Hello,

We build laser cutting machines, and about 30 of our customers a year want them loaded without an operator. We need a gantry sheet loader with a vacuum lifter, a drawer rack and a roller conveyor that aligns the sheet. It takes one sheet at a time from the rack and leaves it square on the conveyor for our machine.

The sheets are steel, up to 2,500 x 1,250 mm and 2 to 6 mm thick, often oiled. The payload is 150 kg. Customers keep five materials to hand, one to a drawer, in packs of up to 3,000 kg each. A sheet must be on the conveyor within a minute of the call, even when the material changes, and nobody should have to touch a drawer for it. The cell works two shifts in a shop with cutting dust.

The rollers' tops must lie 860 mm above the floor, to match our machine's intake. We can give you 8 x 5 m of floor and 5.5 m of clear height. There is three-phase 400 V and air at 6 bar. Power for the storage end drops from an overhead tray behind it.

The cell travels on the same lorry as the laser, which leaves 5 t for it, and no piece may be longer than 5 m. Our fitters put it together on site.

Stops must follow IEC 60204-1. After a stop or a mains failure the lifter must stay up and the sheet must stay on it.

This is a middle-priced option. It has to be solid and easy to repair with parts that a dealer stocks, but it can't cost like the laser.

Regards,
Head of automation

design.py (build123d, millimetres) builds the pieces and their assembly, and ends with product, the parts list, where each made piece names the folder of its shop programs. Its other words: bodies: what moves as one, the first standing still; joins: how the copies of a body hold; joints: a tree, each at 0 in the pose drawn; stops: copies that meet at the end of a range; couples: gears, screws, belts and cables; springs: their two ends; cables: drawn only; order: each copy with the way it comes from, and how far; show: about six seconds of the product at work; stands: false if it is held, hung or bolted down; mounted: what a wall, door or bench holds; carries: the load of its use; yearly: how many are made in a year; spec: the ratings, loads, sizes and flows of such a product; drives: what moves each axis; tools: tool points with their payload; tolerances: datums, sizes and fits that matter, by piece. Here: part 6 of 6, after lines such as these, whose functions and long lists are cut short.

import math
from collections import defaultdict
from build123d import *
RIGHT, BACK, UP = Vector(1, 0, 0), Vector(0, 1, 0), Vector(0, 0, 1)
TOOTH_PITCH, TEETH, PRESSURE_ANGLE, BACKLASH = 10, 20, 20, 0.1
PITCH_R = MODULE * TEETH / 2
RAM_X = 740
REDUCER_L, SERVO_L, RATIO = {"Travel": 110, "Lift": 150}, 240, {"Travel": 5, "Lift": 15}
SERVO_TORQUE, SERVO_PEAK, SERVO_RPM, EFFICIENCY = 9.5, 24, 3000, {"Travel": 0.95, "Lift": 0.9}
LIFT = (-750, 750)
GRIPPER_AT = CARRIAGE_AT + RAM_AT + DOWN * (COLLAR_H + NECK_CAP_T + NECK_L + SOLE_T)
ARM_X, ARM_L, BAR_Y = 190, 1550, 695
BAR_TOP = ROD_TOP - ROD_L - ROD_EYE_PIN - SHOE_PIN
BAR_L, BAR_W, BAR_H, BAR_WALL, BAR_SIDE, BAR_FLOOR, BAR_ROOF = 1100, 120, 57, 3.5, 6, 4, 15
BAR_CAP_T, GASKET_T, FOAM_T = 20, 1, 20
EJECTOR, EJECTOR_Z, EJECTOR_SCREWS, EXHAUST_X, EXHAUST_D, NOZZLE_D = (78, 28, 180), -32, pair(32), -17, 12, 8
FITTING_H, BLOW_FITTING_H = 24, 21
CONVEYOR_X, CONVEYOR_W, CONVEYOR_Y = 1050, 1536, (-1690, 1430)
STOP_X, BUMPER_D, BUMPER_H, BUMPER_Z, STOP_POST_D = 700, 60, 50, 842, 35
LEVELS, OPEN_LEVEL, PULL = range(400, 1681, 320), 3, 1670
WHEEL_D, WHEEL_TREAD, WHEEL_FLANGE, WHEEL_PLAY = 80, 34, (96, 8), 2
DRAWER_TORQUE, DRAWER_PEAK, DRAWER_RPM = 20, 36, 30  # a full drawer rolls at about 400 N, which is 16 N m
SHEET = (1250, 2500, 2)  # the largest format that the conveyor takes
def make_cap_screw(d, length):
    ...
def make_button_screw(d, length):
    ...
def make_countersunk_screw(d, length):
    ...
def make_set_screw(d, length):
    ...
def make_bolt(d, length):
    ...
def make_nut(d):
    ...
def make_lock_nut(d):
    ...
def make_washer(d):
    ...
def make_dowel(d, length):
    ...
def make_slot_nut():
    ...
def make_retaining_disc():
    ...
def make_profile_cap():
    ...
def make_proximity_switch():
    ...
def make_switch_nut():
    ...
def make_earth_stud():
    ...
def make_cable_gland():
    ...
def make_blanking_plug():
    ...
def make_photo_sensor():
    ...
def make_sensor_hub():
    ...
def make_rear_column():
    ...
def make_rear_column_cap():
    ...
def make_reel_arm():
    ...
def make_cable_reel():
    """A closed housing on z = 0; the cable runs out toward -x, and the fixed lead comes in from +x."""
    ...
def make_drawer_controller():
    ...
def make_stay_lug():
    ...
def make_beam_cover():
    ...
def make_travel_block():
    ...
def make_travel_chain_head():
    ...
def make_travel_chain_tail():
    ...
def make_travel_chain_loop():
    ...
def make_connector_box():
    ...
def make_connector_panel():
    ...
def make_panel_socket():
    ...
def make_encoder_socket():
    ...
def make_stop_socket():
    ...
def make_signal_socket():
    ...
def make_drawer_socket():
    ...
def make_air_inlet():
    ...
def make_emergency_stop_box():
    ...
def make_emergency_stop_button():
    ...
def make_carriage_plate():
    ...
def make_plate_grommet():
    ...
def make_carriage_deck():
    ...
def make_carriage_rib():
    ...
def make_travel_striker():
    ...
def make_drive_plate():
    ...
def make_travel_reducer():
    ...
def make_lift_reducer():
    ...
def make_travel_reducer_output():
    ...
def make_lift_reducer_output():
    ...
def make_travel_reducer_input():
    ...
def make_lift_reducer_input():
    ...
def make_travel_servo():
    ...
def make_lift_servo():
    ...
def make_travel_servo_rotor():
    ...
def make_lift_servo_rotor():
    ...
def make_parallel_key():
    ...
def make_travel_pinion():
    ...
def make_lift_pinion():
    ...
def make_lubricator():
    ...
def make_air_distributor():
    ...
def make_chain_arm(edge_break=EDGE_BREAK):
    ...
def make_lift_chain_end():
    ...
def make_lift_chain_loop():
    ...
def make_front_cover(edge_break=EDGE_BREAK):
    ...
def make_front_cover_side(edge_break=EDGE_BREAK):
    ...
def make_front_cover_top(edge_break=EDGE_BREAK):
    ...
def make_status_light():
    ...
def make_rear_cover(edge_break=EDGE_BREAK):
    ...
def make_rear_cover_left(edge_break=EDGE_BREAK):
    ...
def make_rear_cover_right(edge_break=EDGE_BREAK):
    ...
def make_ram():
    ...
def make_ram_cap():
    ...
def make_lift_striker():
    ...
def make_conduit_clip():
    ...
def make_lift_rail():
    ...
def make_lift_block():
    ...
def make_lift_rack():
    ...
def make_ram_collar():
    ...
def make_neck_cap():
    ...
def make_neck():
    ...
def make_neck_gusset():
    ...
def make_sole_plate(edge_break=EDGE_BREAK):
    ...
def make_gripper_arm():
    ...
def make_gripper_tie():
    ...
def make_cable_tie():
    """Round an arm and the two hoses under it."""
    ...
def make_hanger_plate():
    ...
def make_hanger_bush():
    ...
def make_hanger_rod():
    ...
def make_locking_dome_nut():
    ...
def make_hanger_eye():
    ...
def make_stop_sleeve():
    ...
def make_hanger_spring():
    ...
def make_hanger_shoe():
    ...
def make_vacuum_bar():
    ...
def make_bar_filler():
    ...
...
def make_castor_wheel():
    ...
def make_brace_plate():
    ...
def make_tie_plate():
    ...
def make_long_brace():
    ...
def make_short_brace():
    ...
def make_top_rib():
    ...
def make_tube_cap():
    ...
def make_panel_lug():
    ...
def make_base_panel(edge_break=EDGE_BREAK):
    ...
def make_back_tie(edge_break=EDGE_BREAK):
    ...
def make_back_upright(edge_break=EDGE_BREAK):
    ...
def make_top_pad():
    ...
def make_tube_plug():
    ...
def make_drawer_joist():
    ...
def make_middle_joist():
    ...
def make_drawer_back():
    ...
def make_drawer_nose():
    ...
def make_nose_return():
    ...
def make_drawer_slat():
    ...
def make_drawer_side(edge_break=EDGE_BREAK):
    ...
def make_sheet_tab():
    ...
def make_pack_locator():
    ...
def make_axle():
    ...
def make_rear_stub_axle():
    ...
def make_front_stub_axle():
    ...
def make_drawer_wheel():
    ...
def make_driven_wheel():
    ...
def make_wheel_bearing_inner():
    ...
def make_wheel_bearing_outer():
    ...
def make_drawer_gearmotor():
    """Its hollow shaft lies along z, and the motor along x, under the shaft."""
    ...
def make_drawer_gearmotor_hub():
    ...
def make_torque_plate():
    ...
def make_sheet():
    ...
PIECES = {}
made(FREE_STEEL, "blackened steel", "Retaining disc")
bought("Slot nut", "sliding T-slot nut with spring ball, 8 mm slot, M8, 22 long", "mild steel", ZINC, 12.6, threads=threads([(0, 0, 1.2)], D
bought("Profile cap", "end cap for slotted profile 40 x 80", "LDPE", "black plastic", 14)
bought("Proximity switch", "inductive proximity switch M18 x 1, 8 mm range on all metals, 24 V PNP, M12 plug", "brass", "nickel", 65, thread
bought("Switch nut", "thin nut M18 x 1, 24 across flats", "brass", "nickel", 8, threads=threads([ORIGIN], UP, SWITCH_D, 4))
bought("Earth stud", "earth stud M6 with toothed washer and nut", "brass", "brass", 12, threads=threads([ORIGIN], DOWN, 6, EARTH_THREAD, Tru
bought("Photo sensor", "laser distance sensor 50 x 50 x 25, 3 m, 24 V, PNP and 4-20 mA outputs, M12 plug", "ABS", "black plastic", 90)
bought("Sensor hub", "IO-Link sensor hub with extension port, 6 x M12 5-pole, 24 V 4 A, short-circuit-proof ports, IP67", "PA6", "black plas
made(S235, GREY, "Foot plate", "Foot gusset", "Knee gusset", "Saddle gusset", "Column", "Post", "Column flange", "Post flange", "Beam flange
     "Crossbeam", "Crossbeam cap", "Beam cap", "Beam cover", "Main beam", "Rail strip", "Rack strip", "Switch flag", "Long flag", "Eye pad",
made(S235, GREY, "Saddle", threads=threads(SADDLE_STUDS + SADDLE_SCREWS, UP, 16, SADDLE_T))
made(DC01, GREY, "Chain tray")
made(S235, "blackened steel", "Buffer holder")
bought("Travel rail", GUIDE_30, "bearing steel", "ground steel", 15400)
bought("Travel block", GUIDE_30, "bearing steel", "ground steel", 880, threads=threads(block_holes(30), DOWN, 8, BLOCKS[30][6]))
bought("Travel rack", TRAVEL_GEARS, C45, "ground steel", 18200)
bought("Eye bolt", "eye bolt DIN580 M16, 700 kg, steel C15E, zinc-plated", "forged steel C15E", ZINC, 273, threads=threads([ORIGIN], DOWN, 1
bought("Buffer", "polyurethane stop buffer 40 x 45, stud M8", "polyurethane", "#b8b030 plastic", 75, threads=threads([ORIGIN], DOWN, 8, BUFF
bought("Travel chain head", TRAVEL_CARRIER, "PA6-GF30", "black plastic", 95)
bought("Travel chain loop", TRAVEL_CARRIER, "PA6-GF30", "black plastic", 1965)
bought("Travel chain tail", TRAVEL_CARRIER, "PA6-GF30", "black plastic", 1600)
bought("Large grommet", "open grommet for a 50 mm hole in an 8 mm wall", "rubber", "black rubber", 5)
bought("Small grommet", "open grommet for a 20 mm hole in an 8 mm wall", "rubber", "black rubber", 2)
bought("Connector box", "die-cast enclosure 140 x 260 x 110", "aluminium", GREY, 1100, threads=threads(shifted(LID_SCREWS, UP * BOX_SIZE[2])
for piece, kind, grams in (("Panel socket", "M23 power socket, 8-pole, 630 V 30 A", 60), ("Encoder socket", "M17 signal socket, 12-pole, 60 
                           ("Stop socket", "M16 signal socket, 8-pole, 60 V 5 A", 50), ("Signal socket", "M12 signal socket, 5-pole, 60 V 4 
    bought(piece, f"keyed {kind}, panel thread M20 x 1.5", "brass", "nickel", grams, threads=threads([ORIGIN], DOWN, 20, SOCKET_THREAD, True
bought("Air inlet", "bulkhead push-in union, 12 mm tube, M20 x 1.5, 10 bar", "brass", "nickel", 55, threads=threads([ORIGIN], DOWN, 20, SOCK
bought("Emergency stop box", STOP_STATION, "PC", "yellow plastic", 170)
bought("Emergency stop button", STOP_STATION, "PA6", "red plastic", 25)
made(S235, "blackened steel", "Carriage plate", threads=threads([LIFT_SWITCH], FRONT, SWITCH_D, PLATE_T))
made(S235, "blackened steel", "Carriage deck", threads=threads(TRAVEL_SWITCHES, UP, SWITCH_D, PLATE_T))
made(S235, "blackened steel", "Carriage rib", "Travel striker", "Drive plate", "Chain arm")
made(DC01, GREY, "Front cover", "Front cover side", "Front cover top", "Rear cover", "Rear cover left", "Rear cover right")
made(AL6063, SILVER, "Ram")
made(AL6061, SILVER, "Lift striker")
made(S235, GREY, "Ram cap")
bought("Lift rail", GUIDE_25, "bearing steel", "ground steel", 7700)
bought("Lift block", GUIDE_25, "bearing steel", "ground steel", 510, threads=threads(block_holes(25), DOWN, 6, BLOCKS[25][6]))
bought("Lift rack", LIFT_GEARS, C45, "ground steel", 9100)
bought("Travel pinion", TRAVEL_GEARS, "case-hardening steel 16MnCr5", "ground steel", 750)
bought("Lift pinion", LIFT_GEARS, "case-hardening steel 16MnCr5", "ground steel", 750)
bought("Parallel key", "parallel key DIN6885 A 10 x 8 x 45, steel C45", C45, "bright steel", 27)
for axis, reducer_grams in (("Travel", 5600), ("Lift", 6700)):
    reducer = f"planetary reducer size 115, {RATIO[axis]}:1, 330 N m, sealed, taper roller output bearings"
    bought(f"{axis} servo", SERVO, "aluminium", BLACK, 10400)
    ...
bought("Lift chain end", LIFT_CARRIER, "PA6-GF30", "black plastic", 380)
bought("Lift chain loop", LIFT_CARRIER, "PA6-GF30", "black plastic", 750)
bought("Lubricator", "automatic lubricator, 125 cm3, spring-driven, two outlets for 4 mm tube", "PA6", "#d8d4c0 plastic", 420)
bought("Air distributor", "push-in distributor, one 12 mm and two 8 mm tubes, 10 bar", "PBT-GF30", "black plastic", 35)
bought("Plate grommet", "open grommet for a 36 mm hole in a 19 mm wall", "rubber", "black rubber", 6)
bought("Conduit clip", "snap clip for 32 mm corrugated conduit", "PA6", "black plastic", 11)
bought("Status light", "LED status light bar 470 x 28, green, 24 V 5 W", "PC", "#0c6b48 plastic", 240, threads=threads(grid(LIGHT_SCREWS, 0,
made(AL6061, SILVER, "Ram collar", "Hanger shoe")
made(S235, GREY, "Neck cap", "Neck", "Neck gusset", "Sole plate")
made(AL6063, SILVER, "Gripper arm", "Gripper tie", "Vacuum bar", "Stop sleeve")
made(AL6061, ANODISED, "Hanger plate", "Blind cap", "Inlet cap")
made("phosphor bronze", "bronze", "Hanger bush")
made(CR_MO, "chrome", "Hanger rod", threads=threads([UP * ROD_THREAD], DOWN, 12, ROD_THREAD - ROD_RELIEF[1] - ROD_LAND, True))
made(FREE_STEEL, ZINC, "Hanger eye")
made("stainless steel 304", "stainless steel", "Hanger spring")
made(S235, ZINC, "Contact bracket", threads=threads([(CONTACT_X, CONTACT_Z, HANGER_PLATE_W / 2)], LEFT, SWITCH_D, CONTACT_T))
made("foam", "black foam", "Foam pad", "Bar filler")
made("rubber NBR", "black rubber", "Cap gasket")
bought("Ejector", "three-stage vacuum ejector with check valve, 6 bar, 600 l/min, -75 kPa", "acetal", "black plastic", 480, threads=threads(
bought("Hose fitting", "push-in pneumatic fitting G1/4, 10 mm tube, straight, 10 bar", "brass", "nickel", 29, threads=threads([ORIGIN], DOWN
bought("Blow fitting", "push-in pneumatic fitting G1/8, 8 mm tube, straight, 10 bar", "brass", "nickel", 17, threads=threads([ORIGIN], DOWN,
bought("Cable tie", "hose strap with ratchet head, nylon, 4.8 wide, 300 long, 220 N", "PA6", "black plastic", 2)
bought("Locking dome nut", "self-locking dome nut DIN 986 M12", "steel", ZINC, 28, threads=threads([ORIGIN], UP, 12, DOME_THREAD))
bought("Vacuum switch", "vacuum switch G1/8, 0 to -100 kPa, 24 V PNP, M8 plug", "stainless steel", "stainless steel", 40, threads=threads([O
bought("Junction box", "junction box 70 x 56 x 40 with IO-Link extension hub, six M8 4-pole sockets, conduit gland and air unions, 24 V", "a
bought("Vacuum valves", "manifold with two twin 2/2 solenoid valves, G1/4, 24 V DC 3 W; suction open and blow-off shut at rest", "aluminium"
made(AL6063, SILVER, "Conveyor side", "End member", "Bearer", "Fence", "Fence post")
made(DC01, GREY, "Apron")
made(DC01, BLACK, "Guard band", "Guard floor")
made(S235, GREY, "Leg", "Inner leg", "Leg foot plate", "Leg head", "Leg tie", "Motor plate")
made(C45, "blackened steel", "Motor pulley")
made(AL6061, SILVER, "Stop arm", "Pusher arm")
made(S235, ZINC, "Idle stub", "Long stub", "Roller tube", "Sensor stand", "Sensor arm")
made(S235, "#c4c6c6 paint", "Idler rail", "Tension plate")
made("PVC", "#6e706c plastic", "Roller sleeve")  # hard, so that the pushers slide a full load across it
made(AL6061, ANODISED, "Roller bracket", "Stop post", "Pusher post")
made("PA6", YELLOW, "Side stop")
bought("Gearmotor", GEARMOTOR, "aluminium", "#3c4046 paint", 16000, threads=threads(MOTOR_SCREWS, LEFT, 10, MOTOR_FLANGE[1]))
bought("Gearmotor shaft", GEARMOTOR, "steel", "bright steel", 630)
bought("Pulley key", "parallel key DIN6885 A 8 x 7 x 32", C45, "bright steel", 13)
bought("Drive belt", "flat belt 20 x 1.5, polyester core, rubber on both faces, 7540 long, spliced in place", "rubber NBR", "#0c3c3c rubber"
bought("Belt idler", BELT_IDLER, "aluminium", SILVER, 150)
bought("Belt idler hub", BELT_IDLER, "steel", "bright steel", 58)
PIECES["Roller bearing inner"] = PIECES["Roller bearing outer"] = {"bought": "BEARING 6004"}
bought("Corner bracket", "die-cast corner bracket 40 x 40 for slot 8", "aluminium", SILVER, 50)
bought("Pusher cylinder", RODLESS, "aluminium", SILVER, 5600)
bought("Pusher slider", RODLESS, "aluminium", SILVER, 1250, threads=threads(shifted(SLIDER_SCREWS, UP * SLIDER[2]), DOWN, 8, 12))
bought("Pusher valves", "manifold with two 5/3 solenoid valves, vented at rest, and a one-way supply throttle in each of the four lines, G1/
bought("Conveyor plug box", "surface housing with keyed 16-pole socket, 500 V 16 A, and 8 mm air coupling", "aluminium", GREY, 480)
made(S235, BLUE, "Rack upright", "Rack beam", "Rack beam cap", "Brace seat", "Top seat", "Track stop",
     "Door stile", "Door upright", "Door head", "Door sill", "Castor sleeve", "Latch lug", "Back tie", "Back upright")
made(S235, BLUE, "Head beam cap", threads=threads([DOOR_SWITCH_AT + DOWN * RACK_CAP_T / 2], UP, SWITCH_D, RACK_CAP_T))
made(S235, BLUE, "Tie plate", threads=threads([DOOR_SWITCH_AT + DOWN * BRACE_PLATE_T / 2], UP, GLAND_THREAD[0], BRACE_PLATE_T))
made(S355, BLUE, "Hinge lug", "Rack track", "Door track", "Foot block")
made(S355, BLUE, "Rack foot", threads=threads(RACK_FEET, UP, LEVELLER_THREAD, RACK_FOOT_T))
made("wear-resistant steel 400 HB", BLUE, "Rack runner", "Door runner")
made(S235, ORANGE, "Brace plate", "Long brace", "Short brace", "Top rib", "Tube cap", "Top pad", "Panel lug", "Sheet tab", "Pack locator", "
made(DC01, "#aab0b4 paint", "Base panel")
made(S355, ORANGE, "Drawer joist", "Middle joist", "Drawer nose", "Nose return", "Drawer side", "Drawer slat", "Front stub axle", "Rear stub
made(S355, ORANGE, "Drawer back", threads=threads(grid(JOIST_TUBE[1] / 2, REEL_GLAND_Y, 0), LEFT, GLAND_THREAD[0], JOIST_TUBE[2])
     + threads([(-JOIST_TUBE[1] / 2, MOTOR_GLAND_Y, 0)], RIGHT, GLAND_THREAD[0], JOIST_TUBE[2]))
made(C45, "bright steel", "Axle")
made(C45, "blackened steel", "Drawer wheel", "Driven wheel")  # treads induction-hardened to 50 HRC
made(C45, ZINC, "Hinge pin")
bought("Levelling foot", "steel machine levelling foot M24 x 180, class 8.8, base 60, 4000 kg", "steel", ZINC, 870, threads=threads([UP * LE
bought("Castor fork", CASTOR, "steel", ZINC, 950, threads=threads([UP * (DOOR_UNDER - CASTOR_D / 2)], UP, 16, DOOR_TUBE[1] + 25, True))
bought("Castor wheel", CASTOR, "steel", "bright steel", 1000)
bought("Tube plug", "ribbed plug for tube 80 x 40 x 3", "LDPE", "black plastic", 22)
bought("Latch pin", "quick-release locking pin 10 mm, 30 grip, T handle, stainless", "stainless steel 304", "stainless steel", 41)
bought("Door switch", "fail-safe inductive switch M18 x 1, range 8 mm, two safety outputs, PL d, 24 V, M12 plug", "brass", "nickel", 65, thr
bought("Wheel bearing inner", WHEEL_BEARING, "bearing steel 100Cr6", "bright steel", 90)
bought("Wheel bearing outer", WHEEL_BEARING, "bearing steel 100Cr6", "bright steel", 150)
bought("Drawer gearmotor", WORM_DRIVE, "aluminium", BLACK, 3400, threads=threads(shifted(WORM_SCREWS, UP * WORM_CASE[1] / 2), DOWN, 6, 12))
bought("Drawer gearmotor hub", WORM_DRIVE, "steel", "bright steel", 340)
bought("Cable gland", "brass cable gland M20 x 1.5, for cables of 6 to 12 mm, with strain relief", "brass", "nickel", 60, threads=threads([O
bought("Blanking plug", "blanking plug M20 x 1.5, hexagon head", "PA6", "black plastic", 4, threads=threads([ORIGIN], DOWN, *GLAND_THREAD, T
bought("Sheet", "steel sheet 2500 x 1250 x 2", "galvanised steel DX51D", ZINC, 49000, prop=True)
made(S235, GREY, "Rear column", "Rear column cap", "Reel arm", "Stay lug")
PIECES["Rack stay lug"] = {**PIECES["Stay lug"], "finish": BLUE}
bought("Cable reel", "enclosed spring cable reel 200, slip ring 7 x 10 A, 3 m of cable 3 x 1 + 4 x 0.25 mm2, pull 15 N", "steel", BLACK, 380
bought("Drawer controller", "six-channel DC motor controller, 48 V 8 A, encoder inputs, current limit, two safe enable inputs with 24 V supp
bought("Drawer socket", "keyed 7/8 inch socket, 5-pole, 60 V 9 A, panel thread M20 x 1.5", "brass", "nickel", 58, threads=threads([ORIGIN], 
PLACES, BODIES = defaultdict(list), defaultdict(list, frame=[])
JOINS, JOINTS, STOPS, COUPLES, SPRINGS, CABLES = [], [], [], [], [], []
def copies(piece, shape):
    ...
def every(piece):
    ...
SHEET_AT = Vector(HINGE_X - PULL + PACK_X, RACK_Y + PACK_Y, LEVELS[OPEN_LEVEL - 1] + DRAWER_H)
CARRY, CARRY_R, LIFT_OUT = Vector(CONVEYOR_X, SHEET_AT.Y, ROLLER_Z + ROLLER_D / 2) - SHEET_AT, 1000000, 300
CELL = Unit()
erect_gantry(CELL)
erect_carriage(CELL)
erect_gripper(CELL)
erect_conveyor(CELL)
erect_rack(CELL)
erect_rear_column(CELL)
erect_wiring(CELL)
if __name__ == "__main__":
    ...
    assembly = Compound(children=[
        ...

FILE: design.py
        *copies("Connector box", make_connector_box()),  # Connector box
        *copies("Earth stud", make_earth_stud()),  # Earth stud
        *copies("Connector panel", make_connector_panel()),  # Connector panel
        *copies("Air inlet", make_air_inlet()),  # Air inlet
        *copies("Panel socket", make_panel_socket()),  # Panel socket
        *copies("Encoder socket", make_encoder_socket()),  # Encoder socket
        *copies("Signal socket", make_signal_socket()),  # Signal socket
        *copies("Stop socket", make_stop_socket()),  # Stop socket
        *copies("Button screw M6x18", make_button_screw(6, 18)),  # Button screw M6x18
        *copies("Emergency stop box", make_emergency_stop_box()),  # Emergency stop box
        *copies("Emergency stop button", make_emergency_stop_button()),  # Emergency stop button
        *copies("Button screw M8x14", make_button_screw(8, 14)),  # Button screw M8x14
        *copies("Photo sensor", make_photo_sensor()),  # Photo sensor
        *copies("Cap screw M5x35", make_cap_screw(5, 35)),  # Cap screw M5x35
        *copies("Sensor arm", make_sensor_arm()),  # Sensor arm
        *copies("Button screw M8x16", make_button_screw(8, 16)),  # Button screw M8x16
        *copies("Cap screw M5x30", make_cap_screw(5, 30)),  # Cap screw M5x30
        *copies("Beam cover", make_beam_cover()),  # Beam cover
        *copies("Countersunk screw M6x16", make_countersunk_screw(6, 16)),  # Countersunk screw M6x16
        *copies("Travel block", make_travel_block()),  # Travel block
        *copies("Carriage deck", make_carriage_deck()),  # Carriage deck
        *copies("Dowel 6x24", make_dowel(6, 24)),  # Dowel 6x24
        *copies("Carriage plate", make_carriage_plate()),  # Carriage plate
        *copies("Cap screw M10x25", make_cap_screw(10, 25)),  # Cap screw M10x25
        *copies("Carriage rib", make_carriage_rib()),  # Carriage rib
        *copies("Cap screw M8x25", make_cap_screw(8, 25)),  # Cap screw M8x25
        *copies("Travel striker", make_travel_striker()),  # Travel striker
        *copies("Lift block", make_lift_block()),  # Lift block
        *copies("Cap screw M6x16", make_cap_screw(6, 16)),  # Cap screw M6x16
        *copies("Proximity switch", make_proximity_switch()),  # Proximity switch
        *copies("Switch nut", make_switch_nut()),  # Switch nut
        *copies("Plate grommet", make_plate_grommet()),  # Plate grommet
        *copies("Sensor hub", make_sensor_hub()),  # Sensor hub
        *copies("Cap screw M8x16", make_cap_screw(8, 16)),  # Cap screw M8x16
        *copies("Ram", make_ram()),  # Ram
        *copies("Lift rail", make_lift_rail()),  # Lift rail
        *copies("Cap screw M6x25", make_cap_screw(6, 25)),  # Cap screw M6x25
        *copies("Lift rack", make_lift_rack()),  # Lift rack
        *copies("Dowel 8x40", make_dowel(8, 40)),  # Dowel 8x40
        *copies("Ram cap", make_ram_cap()),  # Ram cap
        *copies("Cap screw M12x40", make_cap_screw(12, 40)),  # Cap screw M12x40
        *copies("Lift chain end", make_lift_chain_end()),  # Lift chain end
        *copies("Conduit clip", make_conduit_clip()),  # Conduit clip
        *copies("Lift striker", make_lift_striker()),  # Lift striker
        *copies("Cap screw M10x70", make_cap_screw(10, 70)),  # Cap screw M10x70
        *copies("Lift reducer input", make_lift_reducer_input()),  # Lift reducer input
        *copies("Lift reducer output", make_lift_reducer_output()),  # Lift reducer output
        *copies("Lift reducer", make_lift_reducer()),  # Lift reducer
        *copies("Drive plate", make_drive_plate()),  # Drive plate
        *copies("Countersunk screw M8x25", make_countersunk_screw(8, 25)),  # Countersunk screw M8x25
        *copies("Parallel key", make_parallel_key()),  # Parallel key
        *copies("Lift pinion", make_lift_pinion()),  # Lift pinion
        *copies("Retaining disc", make_retaining_disc()),  # Retaining disc
        *copies("Lift servo rotor", make_lift_servo_rotor()),  # Lift servo rotor
        *copies("Lift servo", make_lift_servo()),  # Lift servo
        *copies("Cap screw M5x16", make_cap_screw(5, 16)),  # Cap screw M5x16
        *copies("Washer M10", make_washer(10)),  # Washer M10
        *copies("Cap screw M10x30", make_cap_screw(10, 30)),  # Cap screw M10x30
        *copies("Travel reducer input", make_travel_reducer_input()),  # Travel reducer input
        *copies("Travel reducer output", make_travel_reducer_output()),  # Travel reducer output
        *copies("Travel reducer", make_travel_reducer()),  # Travel reducer
        *copies("Travel pinion", make_travel_pinion()),  # Travel pinion
        *copies("Travel servo rotor", make_travel_servo_rotor()),  # Travel servo rotor
        *copies("Travel servo", make_travel_servo()),  # Travel servo
        *copies("Lubricator", make_lubricator()),  # Lubricator
        *copies("Air distributor", make_air_distributor()),  # Air distributor
        *copies("Travel chain tail", make_travel_chain_tail()),  # Travel chain tail
        *copies("Button screw M6x16", make_button_screw(6, 16)),  # Button screw M6x16
        *copies("Lock nut M6", make_lock_nut(6)),  # Lock nut M6
        *copies("Chain arm", make_chain_arm()),  # Chain arm
        *copies("Cap screw M8x20", make_cap_screw(8, 20)),  # Cap screw M8x20
        *copies("Travel chain loop", make_travel_chain_loop()),  # Travel chain loop
        *copies("Travel chain head", make_travel_chain_head()),  # Travel chain head
        *copies("Lift chain loop", make_lift_chain_loop()),  # Lift chain loop
        *copies("Front cover", make_front_cover()),  # Front cover
        *copies("Front cover side", make_front_cover_side()),  # Front cover side
        *copies("Front cover top", make_front_cover_top()),  # Front cover top
        *copies("Status light", make_status_light()),  # Status light
        *copies("Button screw M5x12", make_button_screw(5, 12)),  # Button screw M5x12
        *copies("Rear cover", make_rear_cover()),  # Rear cover
        *copies("Rear cover left", make_rear_cover_left()),  # Rear cover left
        *copies("Rear cover right", make_rear_cover_right()),  # Rear cover right
        *copies("Button screw M5x10", make_button_screw(5, 10)),  # Button screw M5x10
        *copies("Gripper tie", make_gripper_tie()),  # Gripper tie
        *copies("Gripper arm", make_gripper_arm()),  # Gripper arm
        *copies("Cap screw M8x45", make_cap_screw(8, 45)),  # Cap screw M8x45
        *copies("Slot nut", make_slot_nut()),  # Slot nut
        *copies("Profile cap", make_profile_cap()),  # Profile cap
        *copies("Hanger plate", make_hanger_plate()),  # Hanger plate
        *copies("Hanger bush", make_hanger_bush()),  # Hanger bush
        *copies("Contact bracket", make_contact_bracket()),  # Contact bracket
        *copies("Vacuum valves", make_vacuum_valves()),  # Vacuum valves
        *copies("Sole plate", make_sole_plate()),  # Sole plate
        *copies("Neck", make_neck()),  # Neck
        *copies("Neck gusset", make_neck_gusset()),  # Neck gusset
        *copies("Neck cap", make_neck_cap()),  # Neck cap
        *copies("Junction box", make_junction_box()),  # Junction box
        *copies("Ram collar", make_ram_collar()),  # Ram collar
        *copies("Cable tie", make_cable_tie()),  # Cable tie
        *copies("Vacuum bar", make_vacuum_bar()),  # Vacuum bar
        *copies("Bar filler", make_bar_filler()),  # Bar filler
        *copies("Inlet cap", make_inlet_cap()),  # Inlet cap
        *copies("Cap gasket", make_cap_gasket()),  # Cap gasket
        *copies("Ejector", make_ejector()),  # Ejector
        *copies("Hose fitting", make_hose_fitting()),  # Hose fitting
        *copies("Blow fitting", make_blow_fitting()),  # Blow fitting
        *copies("Blind cap", make_blind_cap()),  # Blind cap
        *copies("Foam pad", make_foam_pad()),  # Foam pad
        *copies("Vacuum switch", make_vacuum_switch()),  # Vacuum switch
        *copies("Hanger shoe", make_hanger_shoe()),  # Hanger shoe
        *copies("Hanger eye", make_hanger_eye()),  # Hanger eye
        *copies("Hanger rod", make_hanger_rod()),  # Hanger rod
        *copies("Lock nut M10", make_lock_nut(10)),  # Lock nut M10
        *copies("Stop sleeve", make_stop_sleeve()),  # Stop sleeve
        *copies("Hanger spring", make_hanger_spring()),  # Hanger spring
        *copies("Washer M12", make_washer(12)),  # Washer M12
        *copies("Locking dome nut", make_locking_dome_nut()),  # Locking dome nut
        *copies("Cap screw M12x90", make_cap_screw(12, 90)),  # Cap screw M12x90
        *copies("End member", make_end_member()),  # End member
        *copies("Bearer", make_bearer()),  # Bearer
        *copies("Idler rail", make_idler_rail()),  # Idler rail

        *copies("Tension plate", make_tension_plate()),  # Tension plate
        *copies("Belt idler", make_belt_idler()),  # Belt idler
        *copies("Belt idler hub", make_belt_idler_hub()),  # Belt idler hub
        *copies("Cap screw M10x55", make_cap_screw(10, 55)),  # Cap screw M10x55
        *copies("Set screw M8x12", make_set_screw(8, 12)),  # Set screw M8x12
        *copies("Button screw M8x25", make_button_screw(8, 25)),  # Button screw M8x25
        *copies("Conveyor side", make_conveyor_side()),  # Conveyor side
        *copies("Leg tie", make_leg_tie()),  # Leg tie
        *copies("Leg", make_leg()),  # Leg
        *copies("Leg head", make_leg_head()),  # Leg head
        *copies("Motor plate", make_motor_plate()),  # Motor plate
        *copies("Gearmotor", make_gearmotor()),  # Gearmotor
        *copies("Gearmotor shaft", make_gearmotor_shaft()),  # Gearmotor shaft
        *copies("Pulley key", make_pulley_key()),  # Pulley key
        *copies("Motor pulley", make_motor_pulley()),  # Motor pulley
        *copies("Leg foot plate", make_leg_foot_plate()),  # Leg foot plate
        *copies("Inner leg", make_inner_leg()),  # Inner leg
        *copies("Cap screw M8x18", make_cap_screw(8, 18)),  # Cap screw M8x18
        *copies("Drive belt", make_drive_belt()),  # Drive belt
        *copies("Guard floor", make_guard_floor()),  # Guard floor
        *copies("Guard band", make_guard_band()),  # Guard band
        *copies("Button screw M8x12", make_button_screw(8, 12)),  # Button screw M8x12
        *copies("Pusher valves", make_pusher_valves()),  # Pusher valves
        *copies("Conveyor plug box", make_conveyor_plug_box()),  # Conveyor plug box
        *copies("Sensor stand", make_sensor_stand()),  # Sensor stand
        *copies("Pusher cylinder", make_pusher_cylinder()),  # Pusher cylinder
        *copies("Pusher slider", make_pusher_slider()),  # Pusher slider
        *copies("Pusher arm", make_pusher_arm()),  # Pusher arm
        *copies("Pusher post", make_pusher_post()),  # Pusher post
        *copies("Side stop", make_side_stop()),  # Side stop
        *copies("Countersunk screw M8x20", make_countersunk_screw(8, 20)),  # Countersunk screw M8x20
        *copies("Stop arm", make_stop_arm()),  # Stop arm
        *copies("Stop post", make_stop_post()),  # Stop post
        *copies("Roller tube", make_roller_tube()),  # Roller tube
        *copies("Idle stub", make_idle_stub()),  # Idle stub
        *copies("Roller sleeve", make_roller_sleeve()),  # Roller sleeve
        *copies("Roller bearing inner", make_roller_bearing_inner()),  # Roller bearing inner
        *copies("Roller bearing outer", make_roller_bearing_outer()),  # Roller bearing outer
        *copies("Roller bracket", make_roller_bracket()),  # Roller bracket
        *copies("Long stub", make_long_stub()),  # Long stub
        *copies("Fence", make_fence()),  # Fence
        *copies("Fence post", make_fence_post()),  # Fence post
        *copies("Corner bracket", make_corner_bracket()),  # Corner bracket
        *copies("Apron", make_apron()),  # Apron
        *copies("Long brace", make_long_brace()),  # Long brace
        *copies("Brace plate", make_brace_plate()),  # Brace plate
        *copies("Short brace", make_short_brace()),  # Short brace
        *copies("Panel lug", make_panel_lug()),  # Panel lug
        *copies("Base panel", make_base_panel()),  # Base panel
        *copies("Rack beam", make_rack_beam()),  # Rack beam
        *copies("Rack beam cap", make_rack_beam_cap()),  # Rack beam cap
        *copies("Head beam cap", make_head_beam_cap()),  # Head beam cap
        *copies("Door switch", make_door_switch()),  # Door switch
        *copies("Rack upright", make_rack_upright()),  # Rack upright
        *copies("Brace seat", make_brace_seat()),  # Brace seat
        *copies("Latch lug", make_latch_lug()),  # Latch lug
        *copies("Top seat", make_top_seat()),  # Top seat
        *copies("Rack track", make_rack_track()),  # Rack track
        *copies("Rack runner", make_rack_runner()),  # Rack runner
        *copies("Track stop", make_track_stop()),  # Track stop
        *copies("Foot block", make_foot_block()),  # Foot block
        *copies("Rack foot", make_rack_foot()),  # Rack foot
        *copies("Hinge lug", make_hinge_lug()),  # Hinge lug
        *copies("Hinge pin", make_hinge_pin()),  # Hinge pin
        *copies("Levelling foot", make_levelling_foot()),  # Levelling foot
        *copies("Nut M24", make_nut(24)),  # Nut M24
        *copies("Nut M12", make_nut(12)),  # Nut M12
        *copies("Bolt M12x30", make_bolt(12, 30)),  # Bolt M12x30
        *copies("Cap screw M10x20", make_cap_screw(10, 20)),  # Cap screw M10x20
        *copies("Back tie", make_back_tie()),  # Back tie
        *copies("Back upright", make_back_upright()),  # Back upright
        *copies("Rack stay lug", make_stay_lug()),  # Rack stay lug
        *copies("Tie plate", make_tie_plate()),  # Tie plate
        *copies("Door stile", make_door_stile()),  # Door stile
        *copies("Door sill", make_door_sill()),  # Door sill
        *copies("Door upright", make_door_upright()),  # Door upright
        *copies("Door head", make_door_head()),  # Door head
        *copies("Door track", make_door_track()),  # Door track
        *copies("Door runner", make_door_runner()),  # Door runner
        *copies("Castor sleeve", make_castor_sleeve()),  # Castor sleeve
        *copies("Castor fork", make_castor_fork()),  # Castor fork
        *copies("Castor wheel", make_castor_wheel()),  # Castor wheel
        *copies("Latch pin", make_latch_pin()),  # Latch pin
        *copies("Top rib", make_top_rib()),  # Top rib
        *copies("Top pad", make_top_pad()),  # Top pad
        *copies("Tube cap", make_tube_cap()),  # Tube cap
        *copies("Tube plug", make_tube_plug()),  # Tube plug
        *copies("Drawer slat", make_drawer_slat()),  # Drawer slat
        *copies("Drawer joist", make_drawer_joist()),  # Drawer joist
        *copies("Middle joist", make_middle_joist()),  # Middle joist
        *copies("Drawer back", make_drawer_back()),  # Drawer back
        *copies("Torque plate", make_torque_plate()),  # Torque plate
        *copies("Drawer side", make_drawer_side()),  # Drawer side
        *copies("Front stub axle", make_front_stub_axle()),  # Front stub axle
        *copies("Rear stub axle", make_rear_stub_axle()),  # Rear stub axle
        *copies("Nose return", make_nose_return()),  # Nose return
        *copies("Drawer nose", make_drawer_nose()),  # Drawer nose
        *copies("Sheet tab", make_sheet_tab()),  # Sheet tab
        *copies("Pack locator", make_pack_locator()),  # Pack locator
        *copies("Cable gland", make_cable_gland()),  # Cable gland
        *copies("Blanking plug", make_blanking_plug()),  # Blanking plug
        *copies("Drawer gearmotor", make_drawer_gearmotor()),  # Drawer gearmotor
        *copies("Drawer gearmotor hub", make_drawer_gearmotor_hub()),  # Drawer gearmotor hub
        *copies("Axle", make_axle()),  # Axle
        *copies("Driven wheel", make_driven_wheel()),  # Driven wheel
        *copies("Wheel bearing outer", make_wheel_bearing_outer()),  # Wheel bearing outer
        *copies("Wheel bearing inner", make_wheel_bearing_inner()),  # Wheel bearing inner
        *copies("Drawer wheel", make_drawer_wheel()),  # Drawer wheel
        *copies("Sheet", make_sheet()),  # Sheet
        *copies("Rear column", make_rear_column()),  # Rear column
        *copies("Rear column cap", make_rear_column_cap()),  # Rear column cap
        *copies("Reel arm", make_reel_arm()),  # Reel arm
        *copies("Stay lug", make_stay_lug()),  # Stay lug
        *copies("Cable reel", make_cable_reel()),  # Cable reel
        *copies("Drawer socket", make_drawer_socket()),  # Drawer socket
        *copies("Drawer controller", make_drawer_controller()),  # Drawer controller
    ])


def servo_drive(axis):
    newtons_per_nm = RATIO[axis] * EFFICIENCY[axis] * 1000 / PITCH_R
    return {"joint": axis.lower(), "by": [f"{axis} servo-1", f"{axis} servo rotor-1"], "rated": round(SERVO_TORQUE * newtons_per_nm), "peak": round(SERVO_PEAK * newtons_per_nm),
            "speed": round(SERVO_RPM / 60 / RATIO[axis] * TEETH * TOOTH_PITCH), "brake": True}


def drawer_drive(k):
    newtons_per_nm = 2000 / WHEEL_D
    return {"joint": f"drawer {k}", "by": [f"Drawer gearmotor-{k}", f"Drawer gearmotor hub-{k}"], "rated": DRAWER_TORQUE * newtons_per_nm, "peak": DRAWER_PEAK * newtons_per_nm,
            "speed": DRAWER_SPEED}


def laid_down(seconds, height, pushed=0):
    run = DRAWER_SPEED * seconds
    beyond = (run + pushed) / CARRY.X
    return {f"drawer {OPEN_LEVEL}": -run, "sheet.turn": CARRY_ANGLE * (1 - beyond), "sheet.slide": height + CARRY.Z * beyond}


DRAWER_SPEED = math.floor(DRAWER_RPM / 60 * math.pi * WHEEL_D)
PICK_X, PLACE_X = SHEET_AT.X - RAM_X, CONVEYOR_X - RAM_X
PICK_Z = SHEET_AT.Z + SHEET[2] - (GRIPPER_AT.Z + BAR_TOP - BAR_H - FOAM_T)
CARRY_ANGLE = 2 * math.degrees(math.atan(CARRY.length / 2 / CARRY_R))
PUSH_TO_SHEET = STOP_X - (BUMPER_D + SHEET[0]) / 2 - 1
INLET_AT = GRIPPER_AT + ((BAR_CAP_T - BAR_L) / 2, -BAR_Y, BAR_TOP)

product = {
    "name": "Gantry sheet loading robot with vacuum lifter",
    "yearly": 30,
    "pieces": PIECES,
    "bodies": BODIES,
    "joins": JOINS,
    "joints": JOINTS,
    "stops": STOPS,
    "couples": COUPLES,
    "springs": SPRINGS,
    # The cabinet is left out; its cables end at the column's connector panel, at the conveyor's plug box and, overhead, at the rear column's socket.
    # Rails: 3 x 400 V AC by isolator and 20 A breaker, for both servo drives and the inverter, which guard their motors against overload; air at 6 bar.
    # 24 V DC, 10 A, earthed (PELV), in branches with a 2 A electronic breaker each: either brake, the hub, the drawer sensors, the conveyor's sensors, its valves.
    # Earth: a core in each motor cable, a lead to a stud of its own on the column and on the conveyor's stand, and the IO-Link cables' fifth core to the gripper.
    # Travel servo and its 24 V 1 A brake: drive 1 (6 A, 16 A peak) and its brake relay, socket 1 (M23), 4 x 2.5 + 2 x 1 mm2; its encoder: socket 2 (M17).
    # Lift servo and its brake, likewise: drive 2, socket 4 (M23); its encoder: socket 5 (M17).
    # Sensor hub: the PLC's IO-Link master, socket 3 (M12), 5 x 0.75 mm2. Its four ports: travel limit switch, slow-down switch, lift limit switch, status light.
    # Junction box: the hub's extension port, 5 x 0.5 mm2 chain cable. Its six sockets: two head-contact switches, two vacuum switches, each bar's suction and blow-off valves.
    # Drawer height sensor and gap sensor: PLC analogue inputs 1 and 2, socket 6 (M16).
    # Gearmotor: inverter (2 A), 4 x 1.5 mm2; sheet and height sensors: PLC inputs 1 and 2; pusher valves: PLC outputs 1 to 4; all by the conveyor's plug box.
    # Drawers: 48 V DC, 8 A (PELV), by a contactor on the safety relay, and CANopen from the PLC, by the rear column's socket, 5 x 1 mm2, to the drawer controller.
    # Its channels 1 to 5 run one gearmotor at a time (3.2 A, 6 A peak) and read its encoder, each by its reel's slip ring and cable, 3 x 1 + 4 x 0.25 mm2.
    # Door switches: its two safe enable inputs and their 24 V, 4 x 0.34 mm2 each; no gearmotor has power unless both see their door.
    # Two stop buttons, two channels in series: safety relay, by socket 6 and the plug box. The site's fence or light curtain goes to the same relay,
    # and holds all drives off while someone is in the cell.
    # A stop is of category 1 (IEC 60204-1): the drives brake within 0.3 m, the travel at 1 m/s2 with a sheet on and at peak torque without;
    # after 1 s the relay takes their torque off and drops both brakes.
    # It cuts the drawers' supply and the pusher valves at once, which vents both cylinders; the vacuum stays on.
    # If the mains fail, the travel drive stops a sheet in the same way on the moving load's energy, with the 24 V backed up, before its brake drops.
    # The lift brake's branch is not backed up: that brake drops at once, since the lift drive can't hold the ram without mains.
    "cables": CABLES,
    "order": CELL.steps,
    # While the vacuum holds a sheet, the travel is held to 700 mm/s and 1 m/s2, so that an oiled one doesn't slide.
    # Over a slow-down flag the travel is held to 400 mm/s, which the buffers take (37 J). The limit switch alone stops it;
    # both switches together stop it while the vacuum holds a sheet, short of the column.
    # With a sheet on, the slow-down flag by the column holds the travel to 300 mm/s: at 1 m/s2 it then stops in 45 of the 65 mm there; from 400 it would take 80.
    # The absolute encoders need no reference run.
    # The height sensor tells which drawer is out and how high its pack is; the gap sensor's beam is free only while no drawer stands part way in the sheet's path.
    # The doors stay pinned open at work, where their switches see them. A drawer creeps its last 30 mm, stops by its current limit at the track stops, and is held by its worm.
    # By these the controller keeps the gripper clear of conveyor and drawers. It lets the sheet creep the last 100 mm to the fence.
    # The pushers start vented, so their air is metered in: they slide a sheet to the side stops at about 100 mm/s, and return at 300.
    # The controller weighs each pick by the lift's torque 20 mm above the pack, and shakes a second sheet off there before it travels.
    "drives": [servo_drive("Travel"), servo_drive("Lift"),
               {"joint": "conveyor", "by": ["Gearmotor-1", "Gearmotor shaft-1"], "rated": 64, "peak": 96, "speed": 558},
               *[{"joint": f"pusher {k}", "by": [f"Pusher cylinder-{k}", f"Pusher slider-{k}"], "rated": 640, "peak": 750, "speed": 300} for k in (1, 2)],
               *[drawer_drive(k + 1) for k in range(len(LEVELS))]],
    "tools": [{"on": "Sole plate-1", "at": GRIPPER_AT + UP * (BAR_TOP - BAR_H - FOAM_T), "payload_kg": 150}],
    "show": [{"move": {"travel": PICK_X, "lift": PICK_Z + LIFT_OUT}, "seconds": 1.7},
             {"move": {"lift": PICK_Z}, "seconds": 0.6},
             {"move": {"lift": PICK_Z + LIFT_OUT, "sheet.slide": LIFT_OUT}, "seconds": 0.6},
             {"move": {"travel": PLACE_X, "lift": PICK_Z + LIFT_OUT + CARRY.Z, **laid_down(4.8, LIFT_OUT)}, "seconds": 4.8},
             {"move": {"lift": PICK_Z + CARRY.Z + 2, **laid_down(5.4, 2)}, "seconds": 0.6},
             {"move": {"lift": 0, "pusher 1": PUSH_TO_SHEET, "pusher 2": PUSH_TO_SHEET, **laid_down(6, 2)}, "seconds": 0.6},
             {"move": {"lift": 450, "pusher 1": 2 * PUSH_TO_SHEET, "pusher 2": 2 * PUSH_TO_SHEET, "conveyor": 440, **laid_down(6.8, 2, PUSH_TO_SHEET)}, "seconds": 0.8}],
    "carries": [{"on": [f"Drawer back-{OPEN_LEVEL}", *[f"Middle joist-{2 * OPEN_LEVEL - k}" for k in range(2)], f"Drawer joist-{OPEN_LEVEL}"], "newtons": 29400}],
    "spec": {"grams": 4200000,
             "volts": 400, "watts": 6870,
             "work": [{"drive": "lift", "by": "motor", "out": "lift", "travel": LIFT[1] - LIFT[0], "newtons": 1470, "rated": servo_drive("Lift")["rated"]}],
             "flows": [{"of": "air", "bar": 6, "in": INLET_AT + UP * (FITTING_H - 2), "out": INLET_AT + (2 - BAR_CAP_T / 2, -EXHAUST_X, EJECTOR_Z), "bore": 2.5}]},
    # The dowel holes are reamed in line.
    "tolerances": {"together": [["Carriage plate", "Carriage deck"]]},
    "stands": False,
    # Columns and conveyor are anchored, and the anchors are the site's; the rack only stands on its feet
    "mounted": every("Foot plate") + every("Leg foot plate") + every("Levelling foot"),
}
